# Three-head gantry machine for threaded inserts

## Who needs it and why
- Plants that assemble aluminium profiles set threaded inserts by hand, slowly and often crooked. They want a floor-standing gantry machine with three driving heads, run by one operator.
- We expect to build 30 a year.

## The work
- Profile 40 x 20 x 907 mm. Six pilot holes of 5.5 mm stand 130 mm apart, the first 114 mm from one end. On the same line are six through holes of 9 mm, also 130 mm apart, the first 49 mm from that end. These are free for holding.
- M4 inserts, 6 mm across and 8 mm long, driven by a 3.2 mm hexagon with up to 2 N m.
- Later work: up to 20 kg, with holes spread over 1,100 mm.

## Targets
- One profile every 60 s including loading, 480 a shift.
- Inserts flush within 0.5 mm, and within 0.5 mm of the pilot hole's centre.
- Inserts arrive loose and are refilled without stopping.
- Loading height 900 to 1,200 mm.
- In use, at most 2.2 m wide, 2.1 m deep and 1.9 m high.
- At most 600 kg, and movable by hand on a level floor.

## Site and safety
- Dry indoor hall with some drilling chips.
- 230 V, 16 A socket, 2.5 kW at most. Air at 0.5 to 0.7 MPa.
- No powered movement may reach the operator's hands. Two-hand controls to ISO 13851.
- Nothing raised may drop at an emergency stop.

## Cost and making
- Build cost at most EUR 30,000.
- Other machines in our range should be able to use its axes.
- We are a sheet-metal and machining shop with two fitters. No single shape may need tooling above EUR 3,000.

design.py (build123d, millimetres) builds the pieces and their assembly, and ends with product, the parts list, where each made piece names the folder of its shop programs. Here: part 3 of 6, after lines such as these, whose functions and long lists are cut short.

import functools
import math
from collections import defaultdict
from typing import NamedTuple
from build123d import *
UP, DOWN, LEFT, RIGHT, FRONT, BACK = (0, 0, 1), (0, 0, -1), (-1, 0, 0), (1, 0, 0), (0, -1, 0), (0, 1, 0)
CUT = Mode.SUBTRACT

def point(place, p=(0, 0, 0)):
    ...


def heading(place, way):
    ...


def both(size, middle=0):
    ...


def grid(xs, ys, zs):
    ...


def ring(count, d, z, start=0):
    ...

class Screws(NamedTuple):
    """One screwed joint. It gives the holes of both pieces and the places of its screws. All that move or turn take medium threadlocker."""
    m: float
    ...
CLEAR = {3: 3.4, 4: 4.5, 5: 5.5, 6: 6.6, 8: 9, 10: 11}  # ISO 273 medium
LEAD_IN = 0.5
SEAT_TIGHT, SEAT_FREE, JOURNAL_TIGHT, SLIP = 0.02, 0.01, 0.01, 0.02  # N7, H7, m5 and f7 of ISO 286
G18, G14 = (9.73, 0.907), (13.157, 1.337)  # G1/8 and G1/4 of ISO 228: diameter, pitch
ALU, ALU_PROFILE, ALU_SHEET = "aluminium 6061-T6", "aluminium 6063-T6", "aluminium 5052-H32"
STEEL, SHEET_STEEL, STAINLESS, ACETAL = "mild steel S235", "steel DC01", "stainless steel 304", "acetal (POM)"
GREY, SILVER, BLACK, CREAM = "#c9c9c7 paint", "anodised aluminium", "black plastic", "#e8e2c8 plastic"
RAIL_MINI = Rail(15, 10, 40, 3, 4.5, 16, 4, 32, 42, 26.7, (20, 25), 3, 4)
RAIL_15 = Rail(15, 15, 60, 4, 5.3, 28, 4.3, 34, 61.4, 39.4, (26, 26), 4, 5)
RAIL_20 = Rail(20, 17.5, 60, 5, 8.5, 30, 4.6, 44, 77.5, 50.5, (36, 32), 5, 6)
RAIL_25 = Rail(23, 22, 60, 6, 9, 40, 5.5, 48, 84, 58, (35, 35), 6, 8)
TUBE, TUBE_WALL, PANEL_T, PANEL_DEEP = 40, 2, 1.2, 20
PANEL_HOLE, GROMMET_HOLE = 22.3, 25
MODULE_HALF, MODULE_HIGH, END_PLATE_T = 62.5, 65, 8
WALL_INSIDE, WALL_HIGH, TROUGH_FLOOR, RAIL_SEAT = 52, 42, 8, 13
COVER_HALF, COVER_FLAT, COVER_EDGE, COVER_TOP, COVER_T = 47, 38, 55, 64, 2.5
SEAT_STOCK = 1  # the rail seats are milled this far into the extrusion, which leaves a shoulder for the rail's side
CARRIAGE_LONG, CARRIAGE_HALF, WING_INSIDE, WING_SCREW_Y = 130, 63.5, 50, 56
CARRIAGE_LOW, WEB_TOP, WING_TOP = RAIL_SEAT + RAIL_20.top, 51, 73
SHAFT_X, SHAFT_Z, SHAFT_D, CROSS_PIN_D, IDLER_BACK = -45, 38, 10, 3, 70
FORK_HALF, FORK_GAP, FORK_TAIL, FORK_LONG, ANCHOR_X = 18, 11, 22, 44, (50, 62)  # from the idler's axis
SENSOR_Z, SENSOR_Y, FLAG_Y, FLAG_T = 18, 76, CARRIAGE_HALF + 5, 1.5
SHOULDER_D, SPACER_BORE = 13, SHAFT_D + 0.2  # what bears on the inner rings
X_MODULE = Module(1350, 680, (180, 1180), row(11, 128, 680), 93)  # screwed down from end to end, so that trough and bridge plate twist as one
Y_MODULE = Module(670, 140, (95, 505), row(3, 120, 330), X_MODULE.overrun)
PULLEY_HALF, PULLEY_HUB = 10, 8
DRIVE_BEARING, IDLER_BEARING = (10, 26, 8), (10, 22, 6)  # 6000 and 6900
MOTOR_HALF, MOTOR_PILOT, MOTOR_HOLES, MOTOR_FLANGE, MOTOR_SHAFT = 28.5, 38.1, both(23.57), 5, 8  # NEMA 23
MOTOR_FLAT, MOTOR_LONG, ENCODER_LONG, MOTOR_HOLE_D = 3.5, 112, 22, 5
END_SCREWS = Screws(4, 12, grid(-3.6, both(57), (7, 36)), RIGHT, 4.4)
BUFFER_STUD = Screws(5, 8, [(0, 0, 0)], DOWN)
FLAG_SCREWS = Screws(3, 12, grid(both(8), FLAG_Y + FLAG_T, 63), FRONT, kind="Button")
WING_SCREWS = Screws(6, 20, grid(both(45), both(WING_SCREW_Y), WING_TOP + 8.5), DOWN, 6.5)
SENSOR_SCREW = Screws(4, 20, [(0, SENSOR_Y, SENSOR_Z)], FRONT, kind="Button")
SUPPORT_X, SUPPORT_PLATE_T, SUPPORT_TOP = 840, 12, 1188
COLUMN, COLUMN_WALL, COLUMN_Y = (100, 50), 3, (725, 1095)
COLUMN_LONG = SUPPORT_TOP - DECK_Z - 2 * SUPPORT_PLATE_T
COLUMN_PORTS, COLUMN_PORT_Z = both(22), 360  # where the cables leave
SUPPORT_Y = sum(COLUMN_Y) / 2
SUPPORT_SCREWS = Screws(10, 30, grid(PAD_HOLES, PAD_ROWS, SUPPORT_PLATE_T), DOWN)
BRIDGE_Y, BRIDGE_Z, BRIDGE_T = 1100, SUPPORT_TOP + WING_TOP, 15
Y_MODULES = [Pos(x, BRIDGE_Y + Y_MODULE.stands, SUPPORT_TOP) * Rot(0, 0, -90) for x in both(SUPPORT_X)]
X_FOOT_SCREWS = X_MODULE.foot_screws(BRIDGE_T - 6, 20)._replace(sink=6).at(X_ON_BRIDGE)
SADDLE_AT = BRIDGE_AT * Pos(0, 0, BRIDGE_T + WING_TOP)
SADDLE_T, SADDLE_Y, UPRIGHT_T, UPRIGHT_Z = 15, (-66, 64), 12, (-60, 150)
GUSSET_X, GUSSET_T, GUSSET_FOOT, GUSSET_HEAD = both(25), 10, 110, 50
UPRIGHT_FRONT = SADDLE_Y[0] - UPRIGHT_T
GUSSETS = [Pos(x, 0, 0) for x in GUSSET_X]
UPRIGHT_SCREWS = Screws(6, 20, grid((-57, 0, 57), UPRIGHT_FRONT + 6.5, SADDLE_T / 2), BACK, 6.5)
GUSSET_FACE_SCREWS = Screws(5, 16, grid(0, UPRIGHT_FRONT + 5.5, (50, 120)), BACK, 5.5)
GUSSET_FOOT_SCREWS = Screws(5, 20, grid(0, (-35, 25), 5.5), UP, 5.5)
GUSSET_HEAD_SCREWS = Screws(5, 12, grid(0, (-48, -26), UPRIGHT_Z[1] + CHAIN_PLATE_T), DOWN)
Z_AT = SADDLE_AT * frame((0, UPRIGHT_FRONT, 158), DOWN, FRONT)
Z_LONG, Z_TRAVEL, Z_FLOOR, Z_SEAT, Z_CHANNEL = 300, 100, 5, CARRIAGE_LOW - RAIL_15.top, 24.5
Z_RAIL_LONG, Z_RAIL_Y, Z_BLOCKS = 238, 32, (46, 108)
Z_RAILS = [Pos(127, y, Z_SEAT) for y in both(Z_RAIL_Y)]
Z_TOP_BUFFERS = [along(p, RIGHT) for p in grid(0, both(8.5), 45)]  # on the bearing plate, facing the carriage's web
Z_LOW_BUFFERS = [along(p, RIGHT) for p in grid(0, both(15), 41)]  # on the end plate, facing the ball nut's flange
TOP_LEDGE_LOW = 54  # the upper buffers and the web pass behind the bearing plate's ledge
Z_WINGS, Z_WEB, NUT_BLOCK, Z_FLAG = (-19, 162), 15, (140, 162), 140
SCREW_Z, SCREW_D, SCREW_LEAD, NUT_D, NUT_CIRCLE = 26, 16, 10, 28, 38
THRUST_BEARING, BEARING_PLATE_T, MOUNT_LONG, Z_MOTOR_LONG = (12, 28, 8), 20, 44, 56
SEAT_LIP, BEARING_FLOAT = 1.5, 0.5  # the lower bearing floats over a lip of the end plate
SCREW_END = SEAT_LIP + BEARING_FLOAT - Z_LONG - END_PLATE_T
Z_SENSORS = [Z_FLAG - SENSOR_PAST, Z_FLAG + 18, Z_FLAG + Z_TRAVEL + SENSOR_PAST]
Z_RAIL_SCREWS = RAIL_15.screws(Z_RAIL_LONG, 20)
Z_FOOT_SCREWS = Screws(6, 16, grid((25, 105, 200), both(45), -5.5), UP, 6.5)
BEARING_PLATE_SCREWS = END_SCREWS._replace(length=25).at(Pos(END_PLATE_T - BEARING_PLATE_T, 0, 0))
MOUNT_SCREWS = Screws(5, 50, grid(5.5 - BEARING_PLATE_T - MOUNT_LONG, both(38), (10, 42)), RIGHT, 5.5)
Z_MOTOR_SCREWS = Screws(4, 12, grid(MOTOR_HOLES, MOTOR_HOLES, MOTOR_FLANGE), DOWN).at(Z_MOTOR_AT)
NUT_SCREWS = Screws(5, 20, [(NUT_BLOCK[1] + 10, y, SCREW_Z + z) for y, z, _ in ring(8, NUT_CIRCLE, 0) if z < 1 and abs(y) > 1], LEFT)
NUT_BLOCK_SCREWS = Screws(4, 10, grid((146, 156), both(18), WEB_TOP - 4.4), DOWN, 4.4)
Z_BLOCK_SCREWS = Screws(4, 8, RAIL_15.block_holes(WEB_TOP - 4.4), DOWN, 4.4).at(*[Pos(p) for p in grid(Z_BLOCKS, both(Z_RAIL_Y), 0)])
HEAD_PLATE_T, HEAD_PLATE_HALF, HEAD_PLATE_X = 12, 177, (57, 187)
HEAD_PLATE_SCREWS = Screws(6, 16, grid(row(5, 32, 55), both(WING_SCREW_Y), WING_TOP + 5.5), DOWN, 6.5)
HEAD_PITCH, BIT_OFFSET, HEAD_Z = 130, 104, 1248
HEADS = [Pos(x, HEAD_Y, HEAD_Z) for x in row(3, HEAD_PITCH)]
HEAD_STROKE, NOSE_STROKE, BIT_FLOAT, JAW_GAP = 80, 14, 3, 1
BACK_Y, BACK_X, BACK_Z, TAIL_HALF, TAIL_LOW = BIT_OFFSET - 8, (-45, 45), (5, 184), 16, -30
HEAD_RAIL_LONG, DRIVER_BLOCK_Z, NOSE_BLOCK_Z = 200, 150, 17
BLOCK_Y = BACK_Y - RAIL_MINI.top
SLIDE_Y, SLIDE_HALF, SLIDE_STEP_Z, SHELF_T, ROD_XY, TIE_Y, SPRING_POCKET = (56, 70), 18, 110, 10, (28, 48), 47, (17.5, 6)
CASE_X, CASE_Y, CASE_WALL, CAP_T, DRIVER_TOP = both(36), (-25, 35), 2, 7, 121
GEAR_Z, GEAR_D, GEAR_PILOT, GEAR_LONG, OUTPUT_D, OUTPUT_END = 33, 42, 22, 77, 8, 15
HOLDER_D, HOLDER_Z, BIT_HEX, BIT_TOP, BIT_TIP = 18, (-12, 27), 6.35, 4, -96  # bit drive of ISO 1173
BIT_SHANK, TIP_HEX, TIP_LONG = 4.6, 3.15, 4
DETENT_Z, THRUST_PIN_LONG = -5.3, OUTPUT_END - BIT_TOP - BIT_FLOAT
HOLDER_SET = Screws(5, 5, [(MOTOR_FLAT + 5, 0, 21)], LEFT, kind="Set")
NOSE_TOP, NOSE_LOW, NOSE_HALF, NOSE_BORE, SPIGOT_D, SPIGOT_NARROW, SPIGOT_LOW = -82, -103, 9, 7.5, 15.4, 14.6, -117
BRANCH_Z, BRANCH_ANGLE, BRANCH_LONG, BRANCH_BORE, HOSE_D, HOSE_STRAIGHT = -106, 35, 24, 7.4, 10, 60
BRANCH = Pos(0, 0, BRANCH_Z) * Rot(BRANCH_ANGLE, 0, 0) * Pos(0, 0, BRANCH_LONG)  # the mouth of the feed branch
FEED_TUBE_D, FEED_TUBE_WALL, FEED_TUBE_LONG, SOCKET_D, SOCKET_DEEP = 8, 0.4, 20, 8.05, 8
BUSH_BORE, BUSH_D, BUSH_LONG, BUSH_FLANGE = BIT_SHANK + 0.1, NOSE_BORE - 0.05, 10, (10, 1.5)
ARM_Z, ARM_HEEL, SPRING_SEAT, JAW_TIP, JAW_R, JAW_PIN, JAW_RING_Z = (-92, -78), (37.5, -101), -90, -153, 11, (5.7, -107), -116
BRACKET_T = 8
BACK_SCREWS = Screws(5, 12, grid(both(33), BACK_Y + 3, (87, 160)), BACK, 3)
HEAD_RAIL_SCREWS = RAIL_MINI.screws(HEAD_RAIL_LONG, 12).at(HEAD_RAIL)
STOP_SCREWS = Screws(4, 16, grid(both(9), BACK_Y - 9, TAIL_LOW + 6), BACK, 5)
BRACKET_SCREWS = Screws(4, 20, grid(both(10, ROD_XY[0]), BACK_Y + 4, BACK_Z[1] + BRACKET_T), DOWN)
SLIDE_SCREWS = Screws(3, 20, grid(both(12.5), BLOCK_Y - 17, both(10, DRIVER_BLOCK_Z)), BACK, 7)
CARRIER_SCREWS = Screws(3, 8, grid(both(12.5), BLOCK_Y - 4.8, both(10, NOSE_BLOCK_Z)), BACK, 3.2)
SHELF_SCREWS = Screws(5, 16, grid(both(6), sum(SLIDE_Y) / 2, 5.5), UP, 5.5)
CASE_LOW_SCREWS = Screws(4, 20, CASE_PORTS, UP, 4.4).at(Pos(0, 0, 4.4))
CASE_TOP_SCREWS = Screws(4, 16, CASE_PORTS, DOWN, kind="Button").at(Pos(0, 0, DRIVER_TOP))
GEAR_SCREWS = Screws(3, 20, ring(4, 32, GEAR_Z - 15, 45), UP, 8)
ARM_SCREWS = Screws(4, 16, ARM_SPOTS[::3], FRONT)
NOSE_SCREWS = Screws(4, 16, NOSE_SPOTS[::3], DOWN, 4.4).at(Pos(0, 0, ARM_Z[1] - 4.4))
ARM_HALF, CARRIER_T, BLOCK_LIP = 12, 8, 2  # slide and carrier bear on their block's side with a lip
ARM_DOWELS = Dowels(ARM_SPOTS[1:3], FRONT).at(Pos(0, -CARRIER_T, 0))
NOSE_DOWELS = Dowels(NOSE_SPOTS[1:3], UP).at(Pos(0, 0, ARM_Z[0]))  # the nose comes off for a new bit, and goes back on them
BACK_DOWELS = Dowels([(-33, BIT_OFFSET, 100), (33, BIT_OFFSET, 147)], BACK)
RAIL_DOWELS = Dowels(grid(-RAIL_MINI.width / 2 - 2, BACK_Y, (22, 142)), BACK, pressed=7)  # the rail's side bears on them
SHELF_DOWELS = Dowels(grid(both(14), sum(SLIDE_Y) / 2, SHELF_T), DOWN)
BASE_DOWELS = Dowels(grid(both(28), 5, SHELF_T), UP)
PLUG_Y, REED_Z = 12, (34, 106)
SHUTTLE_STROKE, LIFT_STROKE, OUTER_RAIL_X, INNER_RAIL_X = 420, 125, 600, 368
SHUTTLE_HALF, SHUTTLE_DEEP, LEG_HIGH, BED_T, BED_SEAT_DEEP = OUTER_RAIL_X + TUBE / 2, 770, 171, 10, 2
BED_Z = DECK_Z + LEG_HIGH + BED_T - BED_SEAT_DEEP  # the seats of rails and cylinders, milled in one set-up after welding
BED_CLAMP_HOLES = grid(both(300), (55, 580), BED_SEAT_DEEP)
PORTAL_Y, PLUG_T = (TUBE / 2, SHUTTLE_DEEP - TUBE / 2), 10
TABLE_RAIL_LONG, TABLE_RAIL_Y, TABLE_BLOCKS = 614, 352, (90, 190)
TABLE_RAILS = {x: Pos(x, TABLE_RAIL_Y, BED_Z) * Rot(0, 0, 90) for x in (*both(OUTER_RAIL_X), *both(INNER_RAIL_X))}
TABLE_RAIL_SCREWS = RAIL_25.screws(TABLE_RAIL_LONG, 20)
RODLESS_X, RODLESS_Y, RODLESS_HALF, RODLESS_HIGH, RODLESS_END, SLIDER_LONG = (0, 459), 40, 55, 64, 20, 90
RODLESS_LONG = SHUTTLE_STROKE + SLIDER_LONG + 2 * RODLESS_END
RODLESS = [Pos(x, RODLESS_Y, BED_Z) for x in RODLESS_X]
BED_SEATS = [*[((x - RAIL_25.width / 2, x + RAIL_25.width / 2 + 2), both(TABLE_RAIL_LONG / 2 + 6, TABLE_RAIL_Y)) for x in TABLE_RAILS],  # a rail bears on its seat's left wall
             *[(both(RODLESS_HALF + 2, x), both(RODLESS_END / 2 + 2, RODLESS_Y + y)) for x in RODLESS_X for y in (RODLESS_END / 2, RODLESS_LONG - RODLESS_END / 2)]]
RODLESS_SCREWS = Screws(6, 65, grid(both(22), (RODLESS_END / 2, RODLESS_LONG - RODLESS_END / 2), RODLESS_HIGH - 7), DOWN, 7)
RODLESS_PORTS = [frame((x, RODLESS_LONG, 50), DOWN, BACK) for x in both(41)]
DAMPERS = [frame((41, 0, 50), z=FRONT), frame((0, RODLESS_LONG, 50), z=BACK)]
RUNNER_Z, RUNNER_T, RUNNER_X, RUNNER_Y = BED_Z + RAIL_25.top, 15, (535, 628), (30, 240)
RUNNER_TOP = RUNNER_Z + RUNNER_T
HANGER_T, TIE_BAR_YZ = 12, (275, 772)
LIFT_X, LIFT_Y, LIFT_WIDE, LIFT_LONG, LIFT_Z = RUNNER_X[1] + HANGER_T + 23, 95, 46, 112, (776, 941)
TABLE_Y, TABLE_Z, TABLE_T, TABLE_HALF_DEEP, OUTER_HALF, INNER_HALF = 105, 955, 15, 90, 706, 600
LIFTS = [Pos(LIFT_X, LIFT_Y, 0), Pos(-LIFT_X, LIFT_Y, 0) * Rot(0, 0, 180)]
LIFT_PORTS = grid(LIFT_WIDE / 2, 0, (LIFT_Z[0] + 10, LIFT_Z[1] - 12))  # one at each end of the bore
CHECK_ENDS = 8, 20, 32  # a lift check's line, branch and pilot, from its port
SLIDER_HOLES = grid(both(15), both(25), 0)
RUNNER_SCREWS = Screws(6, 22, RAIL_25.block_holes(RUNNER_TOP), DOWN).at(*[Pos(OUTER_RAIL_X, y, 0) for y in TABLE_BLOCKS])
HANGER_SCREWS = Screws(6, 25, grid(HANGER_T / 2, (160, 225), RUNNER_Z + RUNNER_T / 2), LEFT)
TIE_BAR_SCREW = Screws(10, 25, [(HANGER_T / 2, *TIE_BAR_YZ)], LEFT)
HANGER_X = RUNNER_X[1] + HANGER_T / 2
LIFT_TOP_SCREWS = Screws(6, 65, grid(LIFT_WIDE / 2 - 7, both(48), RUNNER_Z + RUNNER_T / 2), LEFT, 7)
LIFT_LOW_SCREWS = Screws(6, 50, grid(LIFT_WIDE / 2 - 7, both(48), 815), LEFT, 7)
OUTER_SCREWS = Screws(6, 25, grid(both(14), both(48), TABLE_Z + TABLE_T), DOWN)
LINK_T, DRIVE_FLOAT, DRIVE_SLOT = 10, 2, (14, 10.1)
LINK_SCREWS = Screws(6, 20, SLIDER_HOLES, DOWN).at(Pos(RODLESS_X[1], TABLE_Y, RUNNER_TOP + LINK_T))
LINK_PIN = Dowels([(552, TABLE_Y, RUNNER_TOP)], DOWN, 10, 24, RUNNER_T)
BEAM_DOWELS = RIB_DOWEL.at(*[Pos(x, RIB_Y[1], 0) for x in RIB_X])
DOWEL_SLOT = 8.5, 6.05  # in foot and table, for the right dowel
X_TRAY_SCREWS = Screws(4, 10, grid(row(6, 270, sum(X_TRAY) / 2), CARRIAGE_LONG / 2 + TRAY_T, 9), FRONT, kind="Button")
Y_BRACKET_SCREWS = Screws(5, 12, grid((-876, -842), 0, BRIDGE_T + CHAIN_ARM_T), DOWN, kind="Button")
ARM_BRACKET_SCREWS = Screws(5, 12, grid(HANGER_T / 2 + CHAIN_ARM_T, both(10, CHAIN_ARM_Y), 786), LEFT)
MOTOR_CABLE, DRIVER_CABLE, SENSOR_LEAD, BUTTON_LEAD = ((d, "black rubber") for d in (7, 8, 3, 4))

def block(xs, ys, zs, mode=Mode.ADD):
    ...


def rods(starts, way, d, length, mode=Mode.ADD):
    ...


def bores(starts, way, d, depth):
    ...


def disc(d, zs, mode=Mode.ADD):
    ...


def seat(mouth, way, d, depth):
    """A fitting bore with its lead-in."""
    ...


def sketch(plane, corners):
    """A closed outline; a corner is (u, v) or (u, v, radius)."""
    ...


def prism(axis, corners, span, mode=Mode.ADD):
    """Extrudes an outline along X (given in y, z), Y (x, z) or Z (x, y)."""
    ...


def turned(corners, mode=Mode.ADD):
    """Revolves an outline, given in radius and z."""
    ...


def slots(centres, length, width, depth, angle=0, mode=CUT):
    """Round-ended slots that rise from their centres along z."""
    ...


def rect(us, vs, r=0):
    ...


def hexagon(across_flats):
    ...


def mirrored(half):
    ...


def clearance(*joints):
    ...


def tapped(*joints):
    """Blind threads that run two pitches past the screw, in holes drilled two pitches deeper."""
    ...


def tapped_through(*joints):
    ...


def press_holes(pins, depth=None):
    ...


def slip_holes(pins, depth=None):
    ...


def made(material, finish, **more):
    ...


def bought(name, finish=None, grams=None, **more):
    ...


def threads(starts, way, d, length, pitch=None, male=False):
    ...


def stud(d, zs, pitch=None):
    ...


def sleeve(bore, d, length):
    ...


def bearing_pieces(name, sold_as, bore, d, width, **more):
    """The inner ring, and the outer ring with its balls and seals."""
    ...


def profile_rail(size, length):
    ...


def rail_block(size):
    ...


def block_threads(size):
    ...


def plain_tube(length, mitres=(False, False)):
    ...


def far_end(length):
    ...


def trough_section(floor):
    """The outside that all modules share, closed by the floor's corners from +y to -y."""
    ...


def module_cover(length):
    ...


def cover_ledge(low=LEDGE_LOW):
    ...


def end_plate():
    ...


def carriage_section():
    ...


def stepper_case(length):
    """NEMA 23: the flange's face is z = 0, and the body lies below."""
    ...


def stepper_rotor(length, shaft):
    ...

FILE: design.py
@bought("shim ring 10 x 13 x 1", "bright steel", 0.6, material="steel")
def make_shim_ring():
    return sleeve(SHAFT_D + 0.1, SHOULDER_D, FORK_GAP - PULLEY_HALF)


X_GUIDE, Y_GUIDE = (f"profile rail 20, {m.rail_length} long, with two carriages, 17.8 kN each" for m in (X_MODULE, Y_MODULE))


@bought(X_GUIDE, "ground steel", 2610, material="bearing steel")
def make_x_rail():
    return profile_rail(RAIL_20, X_MODULE.rail_length)

@bought(X_GUIDE, "ground steel", 300, material="bearing steel", threads=block_threads(RAIL_20))
def make_x_block():
    return rail_block(RAIL_20)


@bought(Y_GUIDE, "ground steel", 1310, material="bearing steel")
def make_y_rail():
    return profile_rail(RAIL_20, Y_MODULE.rail_length)


@bought(Y_GUIDE, "ground steel", 300, material="bearing steel", threads=block_threads(RAIL_20))
def make_y_block():
    return rail_block(RAIL_20)


bearing_pieces("Shaft bearing", "BEARING 6000", *DRIVE_BEARING)
bearing_pieces("Idler bearing", "BEARING 6900", *IDLER_BEARING)


# ---- Supports and bridge
@made(STEEL, GREY)
def make_column():
    w, d = COLUMN
    with BuildPart() as part:
        prism("Z", rect(both(w / 2), both(d / 2), 2 * COLUMN_WALL), (0, COLUMN_LONG))
        prism("Z", rect(both(w / 2 - COLUMN_WALL), both(d / 2 - COLUMN_WALL), COLUMN_WALL), (0, COLUMN_LONG), CUT)
        bores(grid(COLUMN_PORTS, 0, COLUMN_PORT_Z), BACK, GROMMET_HOLE, d)
    return part.part


@made(STEEL, GREY)
def make_support_base():
    with BuildPart() as part:
        prism("Z", rect(both(65), both(255), 6), (0, SUPPORT_PLATE_T))
        slots([(0, y - SUPPORT_Y, 0) for y in COLUMN_Y], 80, 36, SUPPORT_PLATE_T)  # cable ways
        clearance(SUPPORT_SCREWS)
    return part.part


@made(STEEL, GREY)
def make_support_cap():
    on_cap = Pos(-SUPPORT_X, -SUPPORT_Y, -SUPPORT_TOP) * Y_MODULES[1]
    with BuildPart() as part:
        prism("Z", rect(both(61), both(220), 3), (-SUPPORT_PLATE_T, 0))
        clearance(Y_MODULE.foot_screws(SUPPORT_PLATE_T, 25).at(on_cap))
    return part.part


@made(ALU, SILVER)
def make_bridge_plate():
    with BuildPart() as part:
        prism("Z", rect(both(SUPPORT_X + CARRIAGE_HALF), both(CARRIAGE_LONG / 2), 2), (0, BRIDGE_T))
        clearance(WING_SCREWS.at(*[Pos(x, 0, -WING_TOP) * Rot(0, 0, 90) for x in both(SUPPORT_X)]))
        clearance(X_FOOT_SCREWS)
        tapped(X_TRAY_SCREWS)
        tapped_through(Y_BRACKET_SCREWS)
    return part.part


# ---- Saddle
@made(ALU, SILVER)
def make_saddle():
    with BuildPart() as part:
        block(both(CARRIAGE_LONG / 2), SADDLE_Y, (0, SADDLE_T))
        clearance(WING_SCREWS.at(Pos(0, 0, -WING_TOP)), GUSSET_FOOT_SCREWS.at(*GUSSETS))
        tapped(UPRIGHT_SCREWS)
    return part.part


@made(ALU, SILVER)
def make_saddle_upright():
    with BuildPart() as part:
        prism("Y", rect(both(CARRIAGE_LONG / 2), UPRIGHT_Z, 2), (UPRIGHT_FRONT, SADDLE_Y[0]))
        clearance(UPRIGHT_SCREWS, GUSSET_FACE_SCREWS.at(*GUSSETS), Z_FOOT_SCREWS.at(SADDLE_AT.inverse() * Z_AT))
    return part.part


@made(ALU, SILVER)
def make_gusset():
    y, top = SADDLE_Y[0], UPRIGHT_Z[1]
    with BuildPart() as part:
        prism("X", [(y, SADDLE_T), (y + GUSSET_FOOT, SADDLE_T), (y + GUSSET_FOOT, SADDLE_T + 20), (y + GUSSET_HEAD, top), (y, top)], both(GUSSET_T / 2))
        tapped(GUSSET_FACE_SCREWS, GUSSET_FOOT_SCREWS, GUSSET_HEAD_SCREWS)
    return part.part


# ---- Z module
Z_LEDGE, Z_RAIL_EDGE = Z_SEAT + SEAT_STOCK, Z_RAIL_Y + RAIL_15.width / 2
Z_TROUGH = trough_section(mirrored([(WALL_INSIDE, Z_LEDGE), (Z_RAIL_EDGE, Z_LEDGE), (Z_RAIL_EDGE, Z_SEAT), (Z_CHANNEL, Z_SEAT), (Z_CHANNEL, Z_FLOOR)]))
Z_EXTRUSION = trough_section(mirrored([(WALL_INSIDE, Z_LEDGE), (Z_CHANNEL, Z_LEDGE), (Z_CHANNEL, Z_FLOOR)]))


@made(ALU_PROFILE, SILVER)
def make_z_trough():
    with BuildPart() as part:
        prism("X", Z_TROUGH, (0, Z_LONG))
        tapped(BEARING_PLATE_SCREWS, END_SCREWS.at(far_end(Z_LONG)))
        tapped_through(Z_RAIL_SCREWS.at(*Z_RAILS), Z_FOOT_SCREWS)
        bores(grid(Z_SENSORS, -MODULE_HALF, SENSOR_Z), BACK, SENSOR_SCREW.m, MODULE_HALF)
    return part.part


@made(ALU_PROFILE, SILVER)
def make_z_cover():
    return module_cover(Z_LONG)


@made(ALU, SILVER)
def make_z_end_plate():
    with BuildPart() as part:
        end_plate()
        seat((0, 0, SCREW_Z), LEFT, DRIVE_BEARING[1] + SEAT_FREE, END_PLATE_T - SEAT_LIP)  # the lower bearing
        bores([(0, 0, SCREW_Z)], LEFT, DRIVE_BEARING[1] - 4, END_PLATE_T)
        tapped_through(BUFFER_STUD.at(*Z_LOW_BUFFERS))
    return part.part


@made(ALU, SILVER)
def make_bearing_plate():
    _, d, wide = THRUST_BEARING
    with BuildPart() as part:
        prism("X", mirrored([(MODULE_HALF, 0, 2), (MODULE_HALF, WALL_HIGH, 1), (COVER_HALF - 2, WALL_HIGH, 4.5), (COVER_HALF - 2, MODULE_HIGH, 3)]), (-BEARING_PLATE_T, 0))
        cover_ledge(TOP_LEDGE_LOW)
        seat((-BEARING_PLATE_T, 0, SCREW_Z), RIGHT, d - SEAT_TIGHT, 2 * wide)
        bores([(0, 0, SCREW_Z)], LEFT, d - 5, BEARING_PLATE_T)
        clearance(BEARING_PLATE_SCREWS)
        tapped(BUFFER_STUD.at(*Z_TOP_BUFFERS))
        tapped_through(MOUNT_SCREWS)
    return part.part


@made(ALU, SILVER)
def make_motor_mount():
    top = -BEARING_PLATE_T - MOUNT_LONG
    with BuildPart() as part:
        prism("X", rect(both(COVER_HALF - 2), (SCREW_Z - 30, MODULE_HIGH), 3), (top, -BEARING_PLATE_T))
        seat((top, 0, SCREW_Z), RIGHT, MOTOR_PILOT, MOUNT_LONG - 4)
        bores([(top, 0, SCREW_Z)], RIGHT, THRUST_BEARING[1] - 4, MOUNT_LONG)  # its rim holds the bearings' outer rings
        bores([(top + 21, 0, SCREW_Z + 6.5)], FRONT, 24, COVER_HALF)  # the way to the coupling's screws
        clearance(MOUNT_SCREWS)
        tapped(Z_MOTOR_SCREWS)
    return part.part


@made(ALU, SILVER)
def make_z_carriage():
    with BuildPart() as part:
        prism("X", carriage_section(), Z_WINGS)
        prism("Z", rect((-40, Z_WEB), both(WING_INSIDE), 6.5), (0, WING_TOP), CUT)
        clearance(Z_BLOCK_SCREWS, NUT_BLOCK_SCREWS)
        tapped(HEAD_PLATE_SCREWS, FLAG_SCREWS.at(far_end(Z_FLAG)))
    return part.part


@made(ALU, SILVER)
def make_nut_block():
    with BuildPart() as part:
        prism("X", rect(both(Z_CHANNEL - 0.7), (Z_FLOOR + 2, CARRIAGE_LOW), 1), NUT_BLOCK)
        seat((NUT_BLOCK[1], 0, SCREW_Z), LEFT, NUT_D, 30)
        tapped_through(NUT_SCREWS._replace(length=30))
        tapped(NUT_BLOCK_SCREWS)
    return part.part


@made(ALU, SILVER)
def make_head_plate():
    top, (shoulder, low), tab = Z_WINGS[0], HEAD_PLATE_X, CARRIAGE_HALF
    outline = mirrored([(tab, top, 2), (tab, shoulder, 6.5), (HEAD_PLATE_HALF, shoulder, 2), (HEAD_PLATE_HALF, low, 2)])
    with BuildPart() as part:
        prism("Z", [(x, y, r) for y, x, r in outline], (WING_TOP, WING_TOP + HEAD_PLATE_T))
        clearance(HEAD_PLATE_SCREWS)
        on_plate = [Z_AT.inverse() * head for head in HEADS]
        tapped_through(BACK_SCREWS.at(*on_plate))
        press_holes(BACK_DOWELS.at(*on_plate))
    return part.part


Z_GUIDE = f"profile rail 15, {Z_RAIL_LONG} long, with two carriages, 11.4 kN each"
BALL_SCREW = f"ball screw with flanged nut 16 x 10, thread {Z_LONG} long, ends machined"
Z_MOTOR = "closed-loop stepper motor NEMA 23, 57 x 56, 48 V 3 A, 1.3 N m, with 24 V spring brake of 1 N m and encoder"


@bought(Z_GUIDE, "ground steel", 345, material="bearing steel")
def make_z_rail():
    return profile_rail(RAIL_15, Z_RAIL_LONG)


@bought(Z_GUIDE, "ground steel", 180, material="bearing steel", threads=block_threads(RAIL_15))
def make_z_block():
    return rail_block(RAIL_15)


@bought(BALL_SCREW, "bright steel", 480, material="bearing steel", threads=stud(12, (BEARING_PLATE_T, 29), 1))
def make_ball_screw():
    shoulder = SCREW_END + DRIVE_BEARING[2]
    with BuildPart() as part:
        disc(SCREW_D - 0.1, (shoulder + 1, BEARING_PLATE_T - 2 * THRUST_BEARING[2]))  # the ball track is not drawn
        disc(14, (shoulder, 0))
        disc(12, (0, 29))
        disc(THRUST_BEARING[0] + JOURNAL_TIGHT, (0, BEARING_PLATE_T))
        disc(10, (0, 42))
        disc(DRIVE_BEARING[0] + JOURNAL_TIGHT / 2, (SCREW_END, 0))  # k5
    return part.part


@bought(BALL_SCREW, "grey steel", 240, material="bearing steel")
def make_ball_nut():
    face = (NUT_BLOCK[1], 0, SCREW_Z)
    with BuildPart() as part:
        rods([face], RIGHT, 48, 10)
        block((0, Z_LONG), both(24), both(20, SCREW_Z), Mode.INTERSECT)
        rods([face], LEFT, NUT_D - 0.02, 47)
        bores([(0, 0, SCREW_Z)], RIGHT, SCREW_D + 0.2, Z_LONG)
        bores(NUT_SCREWS.seats, LEFT, CLEAR[5], 10)
    return part.part


bearing_pieces("Thrust bearing", "angular contact ball bearing 7001, sealed", *THRUST_BEARING, material="bearing steel", finish="ground steel")


@bought("bearing lock nut M12 x 1", "black steel", 8, material="steel", threads=threads([(0, 0, 0)], UP, 12, 8, 1))
def make_screw_lock_nut():
    with BuildPart() as part:
        disc(16, (0, 2))
        prism("Z", hexagon(17), (2, 8))
        disc(12, (0, 8), CUT)
    return part.part


@bought("slit clamp coupling 25 x 28, bores 8 and 10, with its two clamp screws", "aluminium", 30, material="aluminium")
def make_coupling():
    with BuildPart() as part:
        disc(25, (0, 28))
        disc(10, (0, 13.5), CUT)
        disc(MOTOR_SHAFT, (0, 28), CUT)
        for zs in ((0, 10), (18, 28)):
            block((0, 13), both(0.5), zs, CUT)
        rods(grid(8.5, -9, (6, 22)), BACK, 5.5, 18)
    return part.part


@bought(Z_MOTOR, "black paint", 520)
def make_z_motor():
    return stepper_case(Z_MOTOR_LONG)


@bought(Z_MOTOR, "bright steel", 220)
def make_z_rotor():
    return stepper_rotor(Z_MOTOR_LONG, 21)


def octagon(half, cut):
    return mirrored([(half - cut, -half), (half, cut - half), (half, half - cut), (half - cut, half)])


@bought(Z_MOTOR, "aluminium", 350)
def make_z_brake():
    with BuildPart() as part:
        prism("Z", octagon(MOTOR_HALF, 16), (-Z_MOTOR_LONG - 33, -Z_MOTOR_LONG))
        block((-MOTOR_HALF - 12, -MOTOR_HALF), both(10), both(8, -Z_MOTOR_LONG - 16))  # keyed socket
    return part.part


@bought(Z_MOTOR, BLACK, 60)
def make_z_encoder():
    with BuildPart() as part:
        prism("Z", octagon(MOTOR_HALF, 16), (-Z_MOTOR_LONG - 50, -Z_MOTOR_LONG - 33))
        chamfer(part.edges().group_by(Axis.Z)[0], 2)
    return part.part


# ---- Driving heads
@made(ALU, SILVER)
def make_head_back():
    with BuildPart() as part:
        prism("Y", mirrored([(TAIL_HALF, TAIL_LOW, 2), (TAIL_HALF, BACK_Z[0], 6.5), (BACK_X[1], BACK_Z[0], 2), (BACK_X[1], BACK_Z[1])]), (BACK_Y, BIT_OFFSET))
        clearance(BACK_SCREWS)
        tapped_through(HEAD_RAIL_SCREWS, STOP_SCREWS)
        tapped(BRACKET_SCREWS)
        slip_holes(BACK_DOWELS, BIT_OFFSET - BACK_Y)
        press_holes(RAIL_DOWELS, BIT_OFFSET - BACK_Y)
    return part.part


@made(ACETAL, "white plastic")
def make_nose_stop():
    with BuildPart() as part:
        block(both(TAIL_HALF), (BACK_Y - 14, BACK_Y), (TAIL_LOW, NOSE_BLOCK_Z - RAIL_MINI.block_length / 2 - NOSE_STROKE))
        clearance(STOP_SCREWS)
    return part.part


@made(ALU, SILVER)
def make_cylinder_bracket():
    x, y = ROD_XY
    with BuildPart() as part:
        prism("Z", rect(both(17, x), (y - 18, BIT_OFFSET), 3), (BACK_Z[1], BACK_Z[1] + BRACKET_T))
        bores([(x, y, BACK_Z[1])], UP, 22.25, BRACKET_T)  # nose M22 x 1.5 of ISO 6432
        clearance(BRACKET_SCREWS)
    return part.part


def block_lip(z):
    block((RAIL_MINI.block_width / 2, SLIDE_HALF), (BLOCK_Y, BLOCK_Y + BLOCK_LIP), both(RAIL_MINI.steel_length / 2, z))


@made(ALU, SILVER)
def make_driver_slide():
    top = DRIVER_BLOCK_Z + SLIDE_HALF
    with BuildPart() as part:
        block(both(SLIDE_HALF), SLIDE_Y, (SHELF_T, top))
        block(both(SLIDE_HALF), (SLIDE_Y[1], BLOCK_Y), (SLIDE_STEP_Z, top))
        block_lip(DRIVER_BLOCK_Z)
        clearance(SLIDE_SCREWS)
        tapped(SHELF_SCREWS)
        slip_holes(SHELF_DOWELS)
    return part.part


@made(ALU, SILVER)
def make_driver_shelf():
    with BuildPart() as part:
        prism("Z", rect(CASE_X, (CASE_Y[0], SLIDE_Y[1]), 3), (0, SHELF_T))
        bores([(0, CASE_Y[0] - 1, 0)], UP, HOSE_D + 6, SHELF_T)  # room for the hose at full stroke
        press_holes(SHELF_DOWELS)
        slip_holes(BASE_DOWELS, SHELF_T)
        disc(HOLDER_D + 2, (0, SHELF_T), CUT)
        bores([(0, TIE_Y, 0)], UP, *SPRING_POCKET)
        bores([(*ROD_XY, 0), (0, TIE_Y, 0)], UP, 8.5, SHELF_T)
        clearance(SHELF_SCREWS, CASE_LOW_SCREWS)
    return part.part


def case_outline():
    (_, x), (y0, y1) = CASE_X, CASE_Y
    return mirrored([(x - 2, y0), (x, y0 + 2), (x, y1 - 2), (x - 2, y1)])


def case_hollow():
    """It leaves a post in each corner for the caps' screws."""
    x, y0, y1, post = CASE_X[1] - CASE_WALL, CASE_Y[0] + CASE_WALL, CASE_Y[1] - CASE_WALL, 8
    return mirrored([(x - post, y0), (x - post, y0 + post - 2), (x - post + 2, y0 + post), (x, y0 + post), (x, y1 - post), (x - post + 2, y1 - post), (x - post, y1 - post + 2), (x - post, y1)])


@made(ALU_PROFILE, "#3f7d1c paint")
def make_driver_case():
    zs = SHELF_T + CAP_T, DRIVER_TOP - CAP_T
    with BuildPart() as part:
        prism("Z", case_outline(), zs)
        prism("Z", case_hollow(), zs, CUT)
        tapped(CASE_LOW_SCREWS, CASE_TOP_SCREWS)
    return part.part


@made(ALU, "black anodised aluminium")
def make_driver_base():
    with BuildPart() as part:
        prism("Z", case_outline(), (SHELF_T, SHELF_T + CAP_T))
        disc(GEAR_D + 2, (SHELF_T, GEAR_Z))
        disc(HOLDER_D + 2, (0, GEAR_Z), CUT)
        seat((0, 0, GEAR_Z), DOWN, GEAR_PILOT, 2.5)
        clearance(CASE_LOW_SCREWS, GEAR_SCREWS)
        press_holes(BASE_DOWELS, CAP_T)
    return part.part


@made(ALU, "black anodised aluminium")
def make_driver_cap():
    with BuildPart() as part:
        prism("Z", case_outline(), (DRIVER_TOP - CAP_T, DRIVER_TOP))
        bores([(0, PLUG_Y, DRIVER_TOP)], DOWN, 16, CAP_T)  # M16 x 1.5
        clearance(CASE_TOP_SCREWS)
    return part.part


DRIVER = "brushless planetary gear motor 42, 32 V 80 W, 10:1, Hall sensors, 5 N m peak, 650 rpm"


@bought(DRIVER, "black steel", 600, threads=threads(ring(4, 32, GEAR_Z, 45), UP, 3, 6))
def make_driver_motor():
    with BuildPart() as part:
        disc(GEAR_D, (GEAR_Z, GEAR_Z + 34))  # gear head
        disc(GEAR_D - 6, (GEAR_Z, GEAR_Z + GEAR_LONG))
        disc(GEAR_PILOT - 0.03, (GEAR_Z - 2, GEAR_Z))
        disc(OUTPUT_D + 0.1, (0, GEAR_Z + 20), CUT)
        tapped(GEAR_SCREWS)
    return part.part


@bought(DRIVER, "bright steel", 15)
def make_driver_output():
    with BuildPart() as part:
        disc(OUTPUT_D - 0.02, (OUTPUT_END, GEAR_Z + 19.9))
        block((MOTOR_FLAT, OUTPUT_D), both(OUTPUT_D), (OUTPUT_END, HOLDER_Z[1]), CUT)
    return part.part


@bought("keyed circular socket M16, 8 poles, with its plug and boot", BLACK, 30, threads=stud(16, (-7, 0), 1.5))
def make_driver_plug():
    with BuildPart() as part:
        turned([(0, -7), (8, -7), (8, 0), (9.5, 0), (9.5, 3), (7, 3), (7, 8), (10, 8), (10, 17), (7.5, 19), (5.5, 78), (0, 78)])
    return part.part


@made("alloy steel 42CrMo4", "bright steel")
def make_bit_holder():
    with BuildPart() as part:
        disc(HOLDER_D, HOLDER_Z)
        prism("Z", hexagon(BIT_HEX + 0.05), HOLDER_Z, CUT)
        seat((0, 0, HOLDER_Z[1]), DOWN, OUTPUT_D, HOLDER_Z[1] - OUTPUT_END + 1)
        bores([(0, *HOLDER_SET.seats[0][1:])], RIGHT, HOLDER_SET.m, HOLDER_D)
        bores([(0, 0, DETENT_Z)], FRONT, 4, HOLDER_D)
    return part.part


@bought("dog-point set screw M4 x 6, ISO 4028", "black steel", 0.4, material="steel", threads=stud(4, (0, 5)))
def make_bit_detent():
    with BuildPart() as part:
        disc(4, (0, 5))
        disc(2.5, (-0.9, 0))
    return part.part


@bought("power bit, 1/4 inch hexagon drive with long groove, 3.2 mm hexagon tip, 100 long", "bright steel", 14, material="tool steel")
def make_bit():
    with BuildPart() as part:
        turned([(0, BIT_TIP), (1.1, BIT_TIP), (BIT_SHANK / 2, BIT_TIP + 1.2), (BIT_SHANK / 2, BIT_TOP), (0, BIT_TOP)])  # the tip's lead-in
        prism("Z", hexagon(TIP_HEX), (BIT_TIP, BIT_TIP + TIP_LONG), Mode.INTERSECT)
        disc(BIT_SHANK, (BIT_TIP + TIP_LONG, BIT_TOP))
        prism("Z", hexagon(BIT_HEX - 0.05), (DETENT_Z + 1.25, BIT_TOP))
        prism("Z", hexagon(BIT_HEX - 0.05), (HOLDER_Z[0] - 1, DETENT_Z - 1.25 - BIT_FLOAT))
    return part.part


@bought(f"ISO2338 4x{THRUST_PIN_LONG}")
def make_thrust_pin():
    """It stands in the bit's spring, and takes the cylinder's push once the bit has floated back."""
    with BuildPart() as part:
        disc(4, (0, THRUST_PIN_LONG))
        chamfer(part.edges().filter_by(GeomType.CIRCLE), 0.4)
    return part.part


BIT_SPRING = {"wire": 0.7, "outer": 6, "active_coils": 5, "free_length": 13, "fitted_length": OUTPUT_END - BIT_TOP}
NOSE_SPRING = {"wire": 1, "outer": 17, "active_coils": 18, "free_length": 103, "fitted_length": SPRING_POCKET[1] - SPRING_SEAT}  # 1 to 10 N, 43 to 447 MPa


def coil(spring):
    return sleeve(spring["outer"] - 2 * spring["wire"], spring["outer"], spring["fitted_length"])


@made("spring steel", "bright steel")
def make_bit_spring():
    return coil(BIT_SPRING)


@made("spring steel", "bright steel")
def make_nose_spring():
    return coil(NOSE_SPRING)


@bought("shoulder screw 8 x 100, M6, socket head", "bright steel", 46, material="steel", threads=stud(6, (-9.5, 0)))
def make_tie_rod():
    top = SHELF_T - SPRING_SEAT
    with BuildPart() as part:
        turned([(0, -9.5), (3, -9.5), (3, 0), (4, 0), (4, top), (6.5, top), (6.5, top + 5.5), (0, top + 5.5)])
        prism("Z", hexagon(4), (top + 2, top + 6), CUT)
    return part.part


@made(ALU, SILVER)
def make_nose_carrier():
    with BuildPart() as part:
        outline = [(ARM_HALF, ARM_HEEL[1], 1), (ARM_HALF, NOSE_BLOCK_Z - 29, 7), (SLIDE_HALF, NOSE_BLOCK_Z - 19), (SLIDE_HALF, NOSE_BLOCK_Z + 16, 2)]
        prism("Y", mirrored(outline), (BLOCK_Y - CARRIER_T, BLOCK_Y))
        block_lip(NOSE_BLOCK_Z)
        clearance(CARRIER_SCREWS, ARM_SCREWS)
        slip_holes(ARM_DOWELS, CARRIER_T)
    return part.part


@made(ALU, SILVER)
def make_nose_arm():
    with BuildPart() as part:
        block(both(ARM_HALF), (15, BLOCK_Y - CARRIER_T), ARM_Z)
        block(both(ARM_HALF), (ARM_HEEL[0], BLOCK_Y - CARRIER_T), (ARM_HEEL[1], ARM_Z[0]))  # for the tie rod's thread
        bores([(0, TIE_Y, SPRING_SEAT)], DOWN, 6, SPRING_SEAT - ARM_HEEL[1])
        bores([(0, TIE_Y, SPRING_SEAT)], UP, SPRING_POCKET[0], ARM_Z[1] - SPRING_SEAT)
        clearance(NOSE_SCREWS)
        tapped(ARM_SCREWS)
        press_holes(ARM_DOWELS)
        press_holes(NOSE_DOWELS)
    return part.part


@made("alloy steel 42CrMo4", "grey steel")
def make_nose():
    lean = math.tan(math.radians(BRANCH_ANGLE))
    _, y, z = point(BRANCH, (0, -7, 0))
    side = [(37, NOSE_LOW), (37, ARM_Z[0]), (11, ARM_Z[0], 3.5), (11, NOSE_TOP), (y + (NOSE_TOP - z) / lean, NOSE_TOP), (y, z), (y + (z - NOSE_LOW) * lean, NOSE_LOW)]
    with BuildPart() as part:
        prism("X", side, both(NOSE_HALF))
        slots([(0, 0, SPIGOT_LOW)], SPIGOT_D, SPIGOT_NARROW, NOSE_LOW - SPIGOT_LOW, mode=Mode.ADD)  # oval, so that a jaw stops on a line and cannot wedge
        disc(NOSE_BORE, (SPIGOT_LOW, NOSE_TOP), CUT)
        socket, way, end = SOCKET_D / 2, BRANCH_BORE / 2, 1 - BRANCH_LONG
        branch_bore = [(0, 1), (socket, 1), (socket, -SOCKET_DEEP), (way, -SOCKET_DEEP - 0.6 * (socket - way)), (way, end), (0, end - 0.6 * way)]
        revolve(sketch(Plane(BRANCH * Rot(90, 0, 0)), branch_bore), Axis.Z.located(BRANCH), mode=CUT)
        bores(grid(both(JAW_PIN[0]), -JAW_R, JAW_PIN[1]), BACK, 2, 2 * JAW_R)
        tapped_through(NOSE_SCREWS)
        slip_holes(NOSE_DOWELS, ARM_Z[0] - NOSE_LOW)
    return part.part


BUSH_OUTSIDE = [(BUSH_D / 2 - 0.3, -BUSH_LONG), (BUSH_D / 2, 1 - BUSH_LONG), (BUSH_D / 2, 0)]


@made("phosphor bronze", "bronze")
def make_guide_bush():  # it leads the bit's tip into the insert
    bore, rim, top = BUSH_BORE / 2, BUSH_FLANGE[0] / 2, BUSH_FLANGE[1]
    with BuildPart() as part:
        turned([(bore, -BUSH_LONG), *BUSH_OUTSIDE, (rim, 0), (rim, top), (bore + LEAD_IN, top), (bore, top - LEAD_IN)])
    return part.part


@made(STAINLESS, "stainless steel")
def make_feed_tube():
    """The hose, 10 x 7 polyurethane, is pushed over it and tied, so nothing can dent the insert's way."""
    return sleeve(FEED_TUBE_D - 2 * FEED_TUBE_WALL, FEED_TUBE_D, FEED_TUBE_LONG)


def cable_tie(d, wide):
    with BuildPart() as part:
        turned(rect((d / 2, d / 2 + 1), both(wide / 2)))
        block((d / 2 + 0.3, d / 2 + 4.5), both(wide / 2 + 1), both(wide / 2 + 1))
    return part.part


@bought("cable tie 2.5 x 100", "white plastic", 0.3, material="PA6", flexible=True)
def make_hose_tie():
    return cable_tie(HOSE_D, 2.5)


@bought("cable tie 2.5 x 120", "white plastic", 0.3, material="PA6", flexible=True)
def make_lead_tie():
    """Round the hose and the ring sensor's lead, by which the sensor hangs."""
    return cable_tie(HOSE_D + SENSOR_LEAD[0], 2.5)


JAW_TOP, JAW_GROOVE_R = NOSE_LOW - 1, JAW_R - 1.2
JAW_OUTSIDE = [(3.5, JAW_TIP), (4.2, JAW_TIP + 3), (4.2, JAW_TIP + 24), (JAW_R, SPIGOT_LOW - 1), (JAW_R, JAW_TOP)]
# Diameter, and how far down: relief, seat, insert, lip. Each jaw shuts with its seat on the nose's spigot, which centres the pair.
JAW_BORES = [(SPIGOT_D + 0.6, JAW_PIN[1] - 4), (SPIGOT_D, SPIGOT_LOW - 0.5), (6.4, JAW_TIP + 3), (BIT_SHANK + 0.2, JAW_TIP)]
FUNNEL_D, FUNNEL_CONE = NOSE_BORE + 1, 60
LIP_CONE, JAW_SWING = 118, 2.4  # the insert rests on a cone 0.6 wide, and passes only once each lip has given way by 1.5
JAW_SPLIT = 0.3  # from the axis to a jaw's flat face: room for the heels, which close up above the pins as the lips open


@made("alloy steel 42CrMo4", "grey steel")
def make_jaw():
    with BuildPart() as part:
        turned([(0, JAW_TIP), *JAW_OUTSIDE, (0, JAW_TOP)])
        turned(rect((JAW_GROOVE_R, JAW_R), both(1, JAW_RING_Z)), CUT)
        for d, low in JAW_BORES:
            disc(d, (low, JAW_TOP), CUT)
        for d, z, cone in ((FUNNEL_D, JAW_BORES[1][1], FUNNEL_CONE), (*JAW_BORES[2], LIP_CONE)):
            turned([(0, z), (0, z - d / 2 / math.tan(math.radians(cone / 2))), (d / 2, z)], CUT)
        bores([(JAW_PIN[0], -JAW_R, JAW_PIN[1])], BACK, 2.1, 2 * JAW_R)
        block((-JAW_R, JAW_SPLIT), both(JAW_R), (JAW_TIP, JAW_TOP), CUT)
    return part.part


@bought("centre-grooved pin 2 x 20, ISO 8742", "black steel", material="steel")
def make_jaw_pin():
    """Its grooved middle third holds in the nose, and the jaw turns on its plain ends."""
    with BuildPart() as part:
        disc(2, both(10))
        chamfer(part.edges().filter_by(GeomType.CIRCLE), 0.2)
    return part.part


@bought("elastic ring 15 x 2, stretched", "black rubber", material="rubber NBR")
def make_jaw_ring():
    with BuildPart() as part:
        Torus(JAW_R - 0.4, 1)
    return part.part


HEAD_GUIDE = f"miniature profile rail 15, {HEAD_RAIL_LONG} long, with two carriages, 4.6 kN each"
HEAD_CYLINDER = "round air cylinder 20 x 80 with stroke adjuster, magnetic piston, 157 N at 5 bar"
CYLINDER_LONG, ROD_OUT, JOINT_LONG = 140, 44, 32  # from the mounting face
JOINT_TOP = BACK_Z[1] + BRACKET_T - ROD_OUT + 10
CYLINDER_PORTS, PORT_DEEP = grid(-12, 0, (9, CYLINDER_LONG - 9)), 6

@bought(HEAD_GUIDE, "ground steel", 210, material="bearing steel")
def make_head_rail():
    return profile_rail(RAIL_MINI, HEAD_RAIL_LONG)


@bought(HEAD_GUIDE, "ground steel", 60, material="bearing steel", threads=block_threads(RAIL_MINI))
def make_head_block():
    return rail_block(RAIL_MINI)


@bought(HEAD_CYLINDER, "stainless steel", 190, threads=stud(22, (-20, 0), 1.5) + threads(CYLINDER_PORTS, RIGHT, G18[0], PORT_DEEP, G18[1]) + threads([(0, 0, CYLINDER_LONG)], DOWN, 10, 14))
def make_head_cylinder():
    top = CYLINDER_LONG
    with BuildPart() as part:
        turned([(4.05, -20), (11, -20), (11, 0), (13.5, 0), (13.5, 18), (10.7, 20), (10.7, top - 20), (13.5, top - 18), (13.5, top), (4.05, top)])
        disc(20, (22, top - 22), CUT)
        block((-14, -12), both(10), (0, top), CUT)
        bores(CYLINDER_PORTS, RIGHT, G18[0], PORT_DEEP)  # G1/8 of ISO 6432
        disc(10, (top - 14, top), CUT)
    return part.part


@bought(HEAD_CYLINDER, "chrome", 130, threads=stud(8, (-ROD_OUT, 20 - ROD_OUT)))
def make_head_piston():
    with BuildPart() as part:
        disc(8, (-ROD_OUT, CYLINDER_LONG - 22))
        disc(19.9, (22 + HEAD_STROKE, CYLINDER_LONG - 22))
    return part.part


@bought(HEAD_CYLINDER, "nickel", 50, threads=stud(10, (CYLINDER_LONG - 12, CYLINDER_LONG)))
def make_stroke_adjuster():
    top = CYLINDER_LONG
    with BuildPart() as part:
        turned([(0, top - 12), (5, top - 12), (5, top), (11, top), (11, top + 8), (8.5, top + 9), (8.5, top + 56), (6, top + 58), (3, top + 58), (3, top + 72), (0, top + 72)])
        prism("Z", hexagon(10), (top + 58, top + 63))
    return part.part


def on_band_clip(zs):
    with BuildPart() as part:
        disc(22.2, both(2.5))
        block(both(3), (10, 16), zs)
        disc(21.4, zs, CUT)
    return part.part


@bought("reed switch 24 V on a band clip for a 20 mm cylinder", BLACK, 8, flexible=True)
def make_reed_switch():
    return on_band_clip(both(11))


@bought("analogue piston position sensor 24 V, 0 to 10 V over 25 mm, repeats to 0.1 mm, on a band clip for a 20 mm cylinder", BLACK, 8, flexible=True)
def make_depth_sensor():
    return on_band_clip((-12, 16))


@bought("elbow throttle G1/8, for 4 mm tube", BLACK, 16, threads=stud(G18[0], (-5, 0), G18[1]))
def make_throttle():
    with BuildPart() as part:
        turned([(0, -5), (G18[0] / 2, -5), (G18[0] / 2, 0), (6.5, 0), (6.5, 14), (2, 14), (2, 18), (3.5, 18), (3.5, 23), (0, 23)])
        rods([(0, 0, 8)], RIGHT, 9, 17)
    return part.part


@bought("floating joint M8, tapped at both ends", "zinc steel", 50, material="steel", threads=threads([(0, 0, 0)], DOWN, 8, 10) + threads([(0, 0, -JOINT_LONG)], UP, 8, 14))
def make_floating_joint():
    with BuildPart() as part:
        prism("Z", hexagon(13), (-JOINT_LONG, 0))
        disc(19, (8 - JOINT_LONG, -8))
        disc(8, (-10, 0), CUT)
        disc(8, (-JOINT_LONG, 14 - JOINT_LONG), CUT)
    return part.part


PUSH_ROD_D, PUSH_ROD_LONG = 12, JOINT_TOP - JOINT_LONG - SHELF_T
PUSH_SCREW = Screws(8, 20, [(0, 0, -SHELF_T)], UP)


@made("stainless steel 303", "stainless steel", threads=stud(8, (PUSH_ROD_LONG + 3, PUSH_ROD_LONG + 12)))
def make_push_rod():
    r, top = PUSH_ROD_D / 2, PUSH_ROD_LONG
    with BuildPart() as part:
        turned([(0, 0), (r, 0), (r, top), (3.1, top), (3.1, top + 3), (4, top + 3), (4, top + 11), (3, top + 12), (0, top + 12)])
        bores([(0, -r, top - 12)], BACK, 4.2, PUSH_ROD_D)  # for a tommy bar
        tapped(PUSH_SCREW)
    return part.part


# ---- Shuttle
@made(STEEL, GREY)
def make_portal_beam():
    return plain_tube(2 * SHUTTLE_HALF, (True, True))


@made(STEEL, GREY)
def make_portal_leg():
    return plain_tube(LEG_HIGH, (False, True))


@made(STEEL, GREY)
def make_rail_bearer():
    return plain_tube(SHUTTLE_DEEP - 2 * TUBE)


@made(STAINLESS, "stainless steel")
def make_tie_bar():
    return plain_tube(2 * RUNNER_X[1])


def tube_plug():
    half = TUBE / 2 - TUBE_WALL - 0.1
    with BuildPart() as part:
        prism("Z", rect(both(half), both(half), 3), (0, PLUG_T))
        disc(10, (0, PLUG_T), CUT)
    return part.part


@made(STEEL, GREY)
def make_tube_plug():
    return tube_plug()


@made(STAINLESS, "stainless steel")
def make_tie_plug():
    return tube_plug()


@made(STEEL, GREY)
def make_shuttle_bed():
    down, zs = Pos(0, 0, -BED_Z), (BED_SEAT_DEEP - BED_T, BED_SEAT_DEEP)
    bays = [(-OUTER_RAIL_X, -INNER_RAIL_X), both(INNER_RAIL_X), (INNER_RAIL_X, OUTER_RAIL_X)]
    with BuildPart() as part:
        prism("Z", rect(both(SHUTTLE_HALF), (0, SHUTTLE_DEEP), 3), zs)
        for (left, right), back in zip(bays, (SHUTTLE_DEEP - 50, RODLESS_LONG, RODLESS_LONG)):
            prism("Z", rect((left + 24, right - 24), (75, back), 15), zs, CUT)
        for left, right in bays[1:]:
            prism("Z", rect((left + 24, right - 24), (RODLESS_LONG + 60, SHUTTLE_DEEP - 50), 15), zs, CUT)
        for xs, ys in BED_SEATS:
            prism("Z", rect(xs, ys, 4.5), (0, BED_SEAT_DEEP), CUT)
        bores(BED_CLAMP_HOLES, DOWN, CLEAR[6], BED_T)
        tapped_through(TABLE_RAIL_SCREWS.at(*TABLE_RAILS.values()).at(down), RODLESS_SCREWS.at(*RODLESS).at(down))
    return part.part


TABLE_GUIDE = f"profile rail 25, {TABLE_RAIL_LONG} long, with two carriages, 26.5 kN each"
RODLESS_CYLINDER = f"guided rodless air cylinder 25 x {SHUTTLE_STROKE}, magnetically coupled, with end switches, 245 N at 5 bar"
LIFT_CYLINDER = f"guided air cylinder 32 x {LIFT_STROKE} with two guide rods and end switches, 400 N at 5 bar"


@bought(TABLE_GUIDE, "ground steel", 1970, material="bearing steel")
def make_table_rail():
    return profile_rail(RAIL_25, TABLE_RAIL_LONG)


@bought(TABLE_GUIDE, "black steel", 510, material="bearing steel", threads=block_threads(RAIL_25))
def make_table_block():
    nipple = [(-RAIL_25.block_length / 2, 0, RAIL_25.top - 8)]
    with BuildPart() as part:
        add(rail_block(RAIL_25))
        rods(nipple, LEFT, 9, 4)  # grease nipple
        rods(nipple, LEFT, 6, 11)
    return part.part


def rodless_rods(start, length, play, mode):
    rods(grid(both(41), start, 28), BACK, 16 + play, length, mode)
    rods([(0, start, 28)], BACK, 27 + play, length, mode)


@bought(RODLESS_CYLINDER, "aluminium", 2900, threads=[t for port in RODLESS_PORTS for t in threads([point(port)], heading(port, DOWN), G18[0], 8, G18[1])]
        + [t for damper in DAMPERS for t in threads([point(damper)], heading(damper, DOWN), 10, RODLESS_END, 1)])
def make_rodless_cylinder():
    with BuildPart() as part:
        for y in (0, RODLESS_LONG - RODLESS_END):
            block(both(RODLESS_HALF), (y, y + RODLESS_END), (0, RODLESS_HIGH))
        rodless_rods(0, RODLESS_LONG, 0, Mode.ADD)
        for port in RODLESS_PORTS:
            bores([point(port)], heading(port, DOWN), G18[0], 8)  # G1/8
        for damper in DAMPERS:
            bores([point(damper)], heading(damper, DOWN), 10, RODLESS_END)
        seat((41, 0, 29), BACK, 14, 1.5)  # the plug of the hollow guide rod
        prism("Y", [(41 + x, 29 + z) for x, z in hexagon(6)], (0, 6), CUT)
        clearance(RODLESS_SCREWS)
    return part.part


@bought(RODLESS_CYLINDER, "aluminium", 1100, threads=threads(SLIDER_HOLES, DOWN, 6, 13))
def make_rodless_slider():
    with BuildPart() as part:
        block(both(RODLESS_HALF - 1), both(SLIDER_LONG / 2), (BED_Z + 3 - RUNNER_TOP, 0))
        with Locations((0, 0, BED_Z - RUNNER_TOP)):
            rodless_rods(-SLIDER_LONG, 2 * SLIDER_LONG, 0.1, CUT)
        bores(SLIDER_HOLES, DOWN, 6, 13)
    return part.part


@bought("throttle valve G1/8 with locking knob, for 6 mm tube", BLACK, 18, threads=stud(G18[0], (-7, 0), G18[1]))
def make_throttle_knob():
    with BuildPart() as part:
        turned([(0, -7), (G18[0] / 2, -7), (G18[0] / 2, 0), (7, 0), (7, 14), (4, 16), (4, 24), (0, 24)])
        rods([(0, 0, 8)], RIGHT, 11, 18)
    return part.part


@bought("adjustable shock absorber M10 x 1 with knob", BLACK, 30, threads=stud(10, (-RODLESS_END, 0), 1))
def make_end_damper():
    with BuildPart() as part:
        turned([(0, -RODLESS_END), (5, -RODLESS_END), (5, 0), (7, 0), (7, 14), (12, 16), (12, 30, 4), (0, 30)])
    return part.part


@bought("pilot-operated check valve with throttle G1/8, with a tee for 4 mm tube on its inlet and a 4 mm pilot port", BLACK, 60, threads=stud(G18[0], (-5, 0), G18[1]))
def make_lift_check():
    with BuildPart() as part:
        turned([(0, -5), (G18[0] / 2, -5), (G18[0] / 2, 0), (6.5, 0), (6.5, 38), (0, 38)])
        rods(grid(0, 0, CHECK_ENDS), RIGHT, 9, 17)
    return part.part


LIFT_RODS = grid(0, both(32), LIFT_Z[0] - 48)


@bought(LIFT_CYLINDER, "aluminium", 1900, threads=threads(LIFT_PORTS, LEFT, G18[0], PORT_DEEP, G18[1]))
def make_lift_cylinder():
    with BuildPart() as part:
        prism("Z", rect(both(LIFT_WIDE / 2), both(LIFT_LONG / 2), 2), LIFT_Z)
        for y in both(LIFT_LONG / 2):  # grooves for the switches
            block(both(1.5, -4), both(1.5, y), LIFT_Z, CUT)
        bores(LIFT_RODS, UP, 16.1, 300)
        disc(32, (LIFT_Z[0] + 8, LIFT_Z[0] + 18 + LIFT_STROKE), CUT)
        disc(16.1, (LIFT_Z[0] + 8, LIFT_Z[1]), CUT)
        bores(LIFT_PORTS, LEFT, G18[0], PORT_DEEP)  # G1/8
        bores(grid(LIFT_WIDE / 2 - 7, -LIFT_LONG / 2, (LIFT_Z[0] + 24, LIFT_Z[1] - 11)), BACK, 6, 5)  # spare fixing holes
        clearance(LIFT_TOP_SCREWS, LIFT_LOW_SCREWS)
    return part.part


@bought(LIFT_CYLINDER, "chrome", 1300, threads=threads(grid(both(14), both(48), TABLE_Z), DOWN, 6, 12))
def make_lift_ram():
    with BuildPart() as part:
        prism("Z", rect(both(LIFT_WIDE / 2 - 1), both(LIFT_LONG / 2 - 1), 3), (TABLE_Z - 12, TABLE_Z))
        rods(LIFT_RODS, UP, 16, TABLE_Z - LIFT_RODS[0][2])
        disc(16, (LIFT_Z[0] + 8, TABLE_Z))
        disc(31.9, (LIFT_Z[0] + 8, LIFT_Z[0] + 18))
        tapped_through(OUTER_SCREWS)
    return part.part


@made(ALU, SILVER)
def make_runner():
    with BuildPart() as part:
        block(RUNNER_X, RUNNER_Y, (RUNNER_Z, RUNNER_TOP))
        clearance(RUNNER_SCREWS)
        press_holes(LINK_PIN)
        tapped(HANGER_SCREWS.at(Pos(HANGER_X, 0, 0)), LIFT_TOP_SCREWS.at(LIFTS[0]))
    return part.part


@made(ALU, SILVER)
def make_hanger():
    (front, back), (y, z) = RUNNER_Y, TIE_BAR_YZ
    outline = [(front, RUNNER_TOP), (front, 804, 2), (y - 80, 804, 10), (y - 25, z - 22, 5), (y + 85, z - 22, 5), (y + 85, 815, 5), (back, RUNNER_TOP)]
    with BuildPart() as part:
        prism("X", outline, both(HANGER_T / 2))
        on_hanger = Pos(-HANGER_X, 0, 0) * LIFTS[0]
        clearance(HANGER_SCREWS, TIE_BAR_SCREW, LIFT_TOP_SCREWS.at(on_hanger))
        tapped_through(LIFT_LOW_SCREWS.at(on_hanger), ARM_BRACKET_SCREWS)
        tapped(Screws(4, 8, grid(0, front, both(16, 878)), BACK))  # spare threads in the front edge
    return part.part


@made(ALU, SILVER)
def make_drive_link():
    with BuildPart() as part:
        prism("Z", rect((RODLESS_X[1] - 28, 568), both(38, TABLE_Y), 5), (RUNNER_TOP, RUNNER_TOP + LINK_T))
        block((RUNNER_X[0] - 10, RUNNER_X[1]), RUNNER_Y, (RUNNER_TOP, RUNNER_TOP + DRIVE_FLOAT), CUT)
        slots(LINK_PIN.spots, *DRIVE_SLOT, LINK_T)
        clearance(LINK_SCREWS)
    return part.part


def hole_and_slot(t):
    """The fixture's left dowel locates it, and the right one only keeps it from turning."""
    left, right = [(x, y, t) for x, y, _ in BEAM_DOWELS.spots]
    slip_holes(BEAM_DOWELS._replace(spots=[left]))
    slots([right], *DOWEL_SLOT, -t)
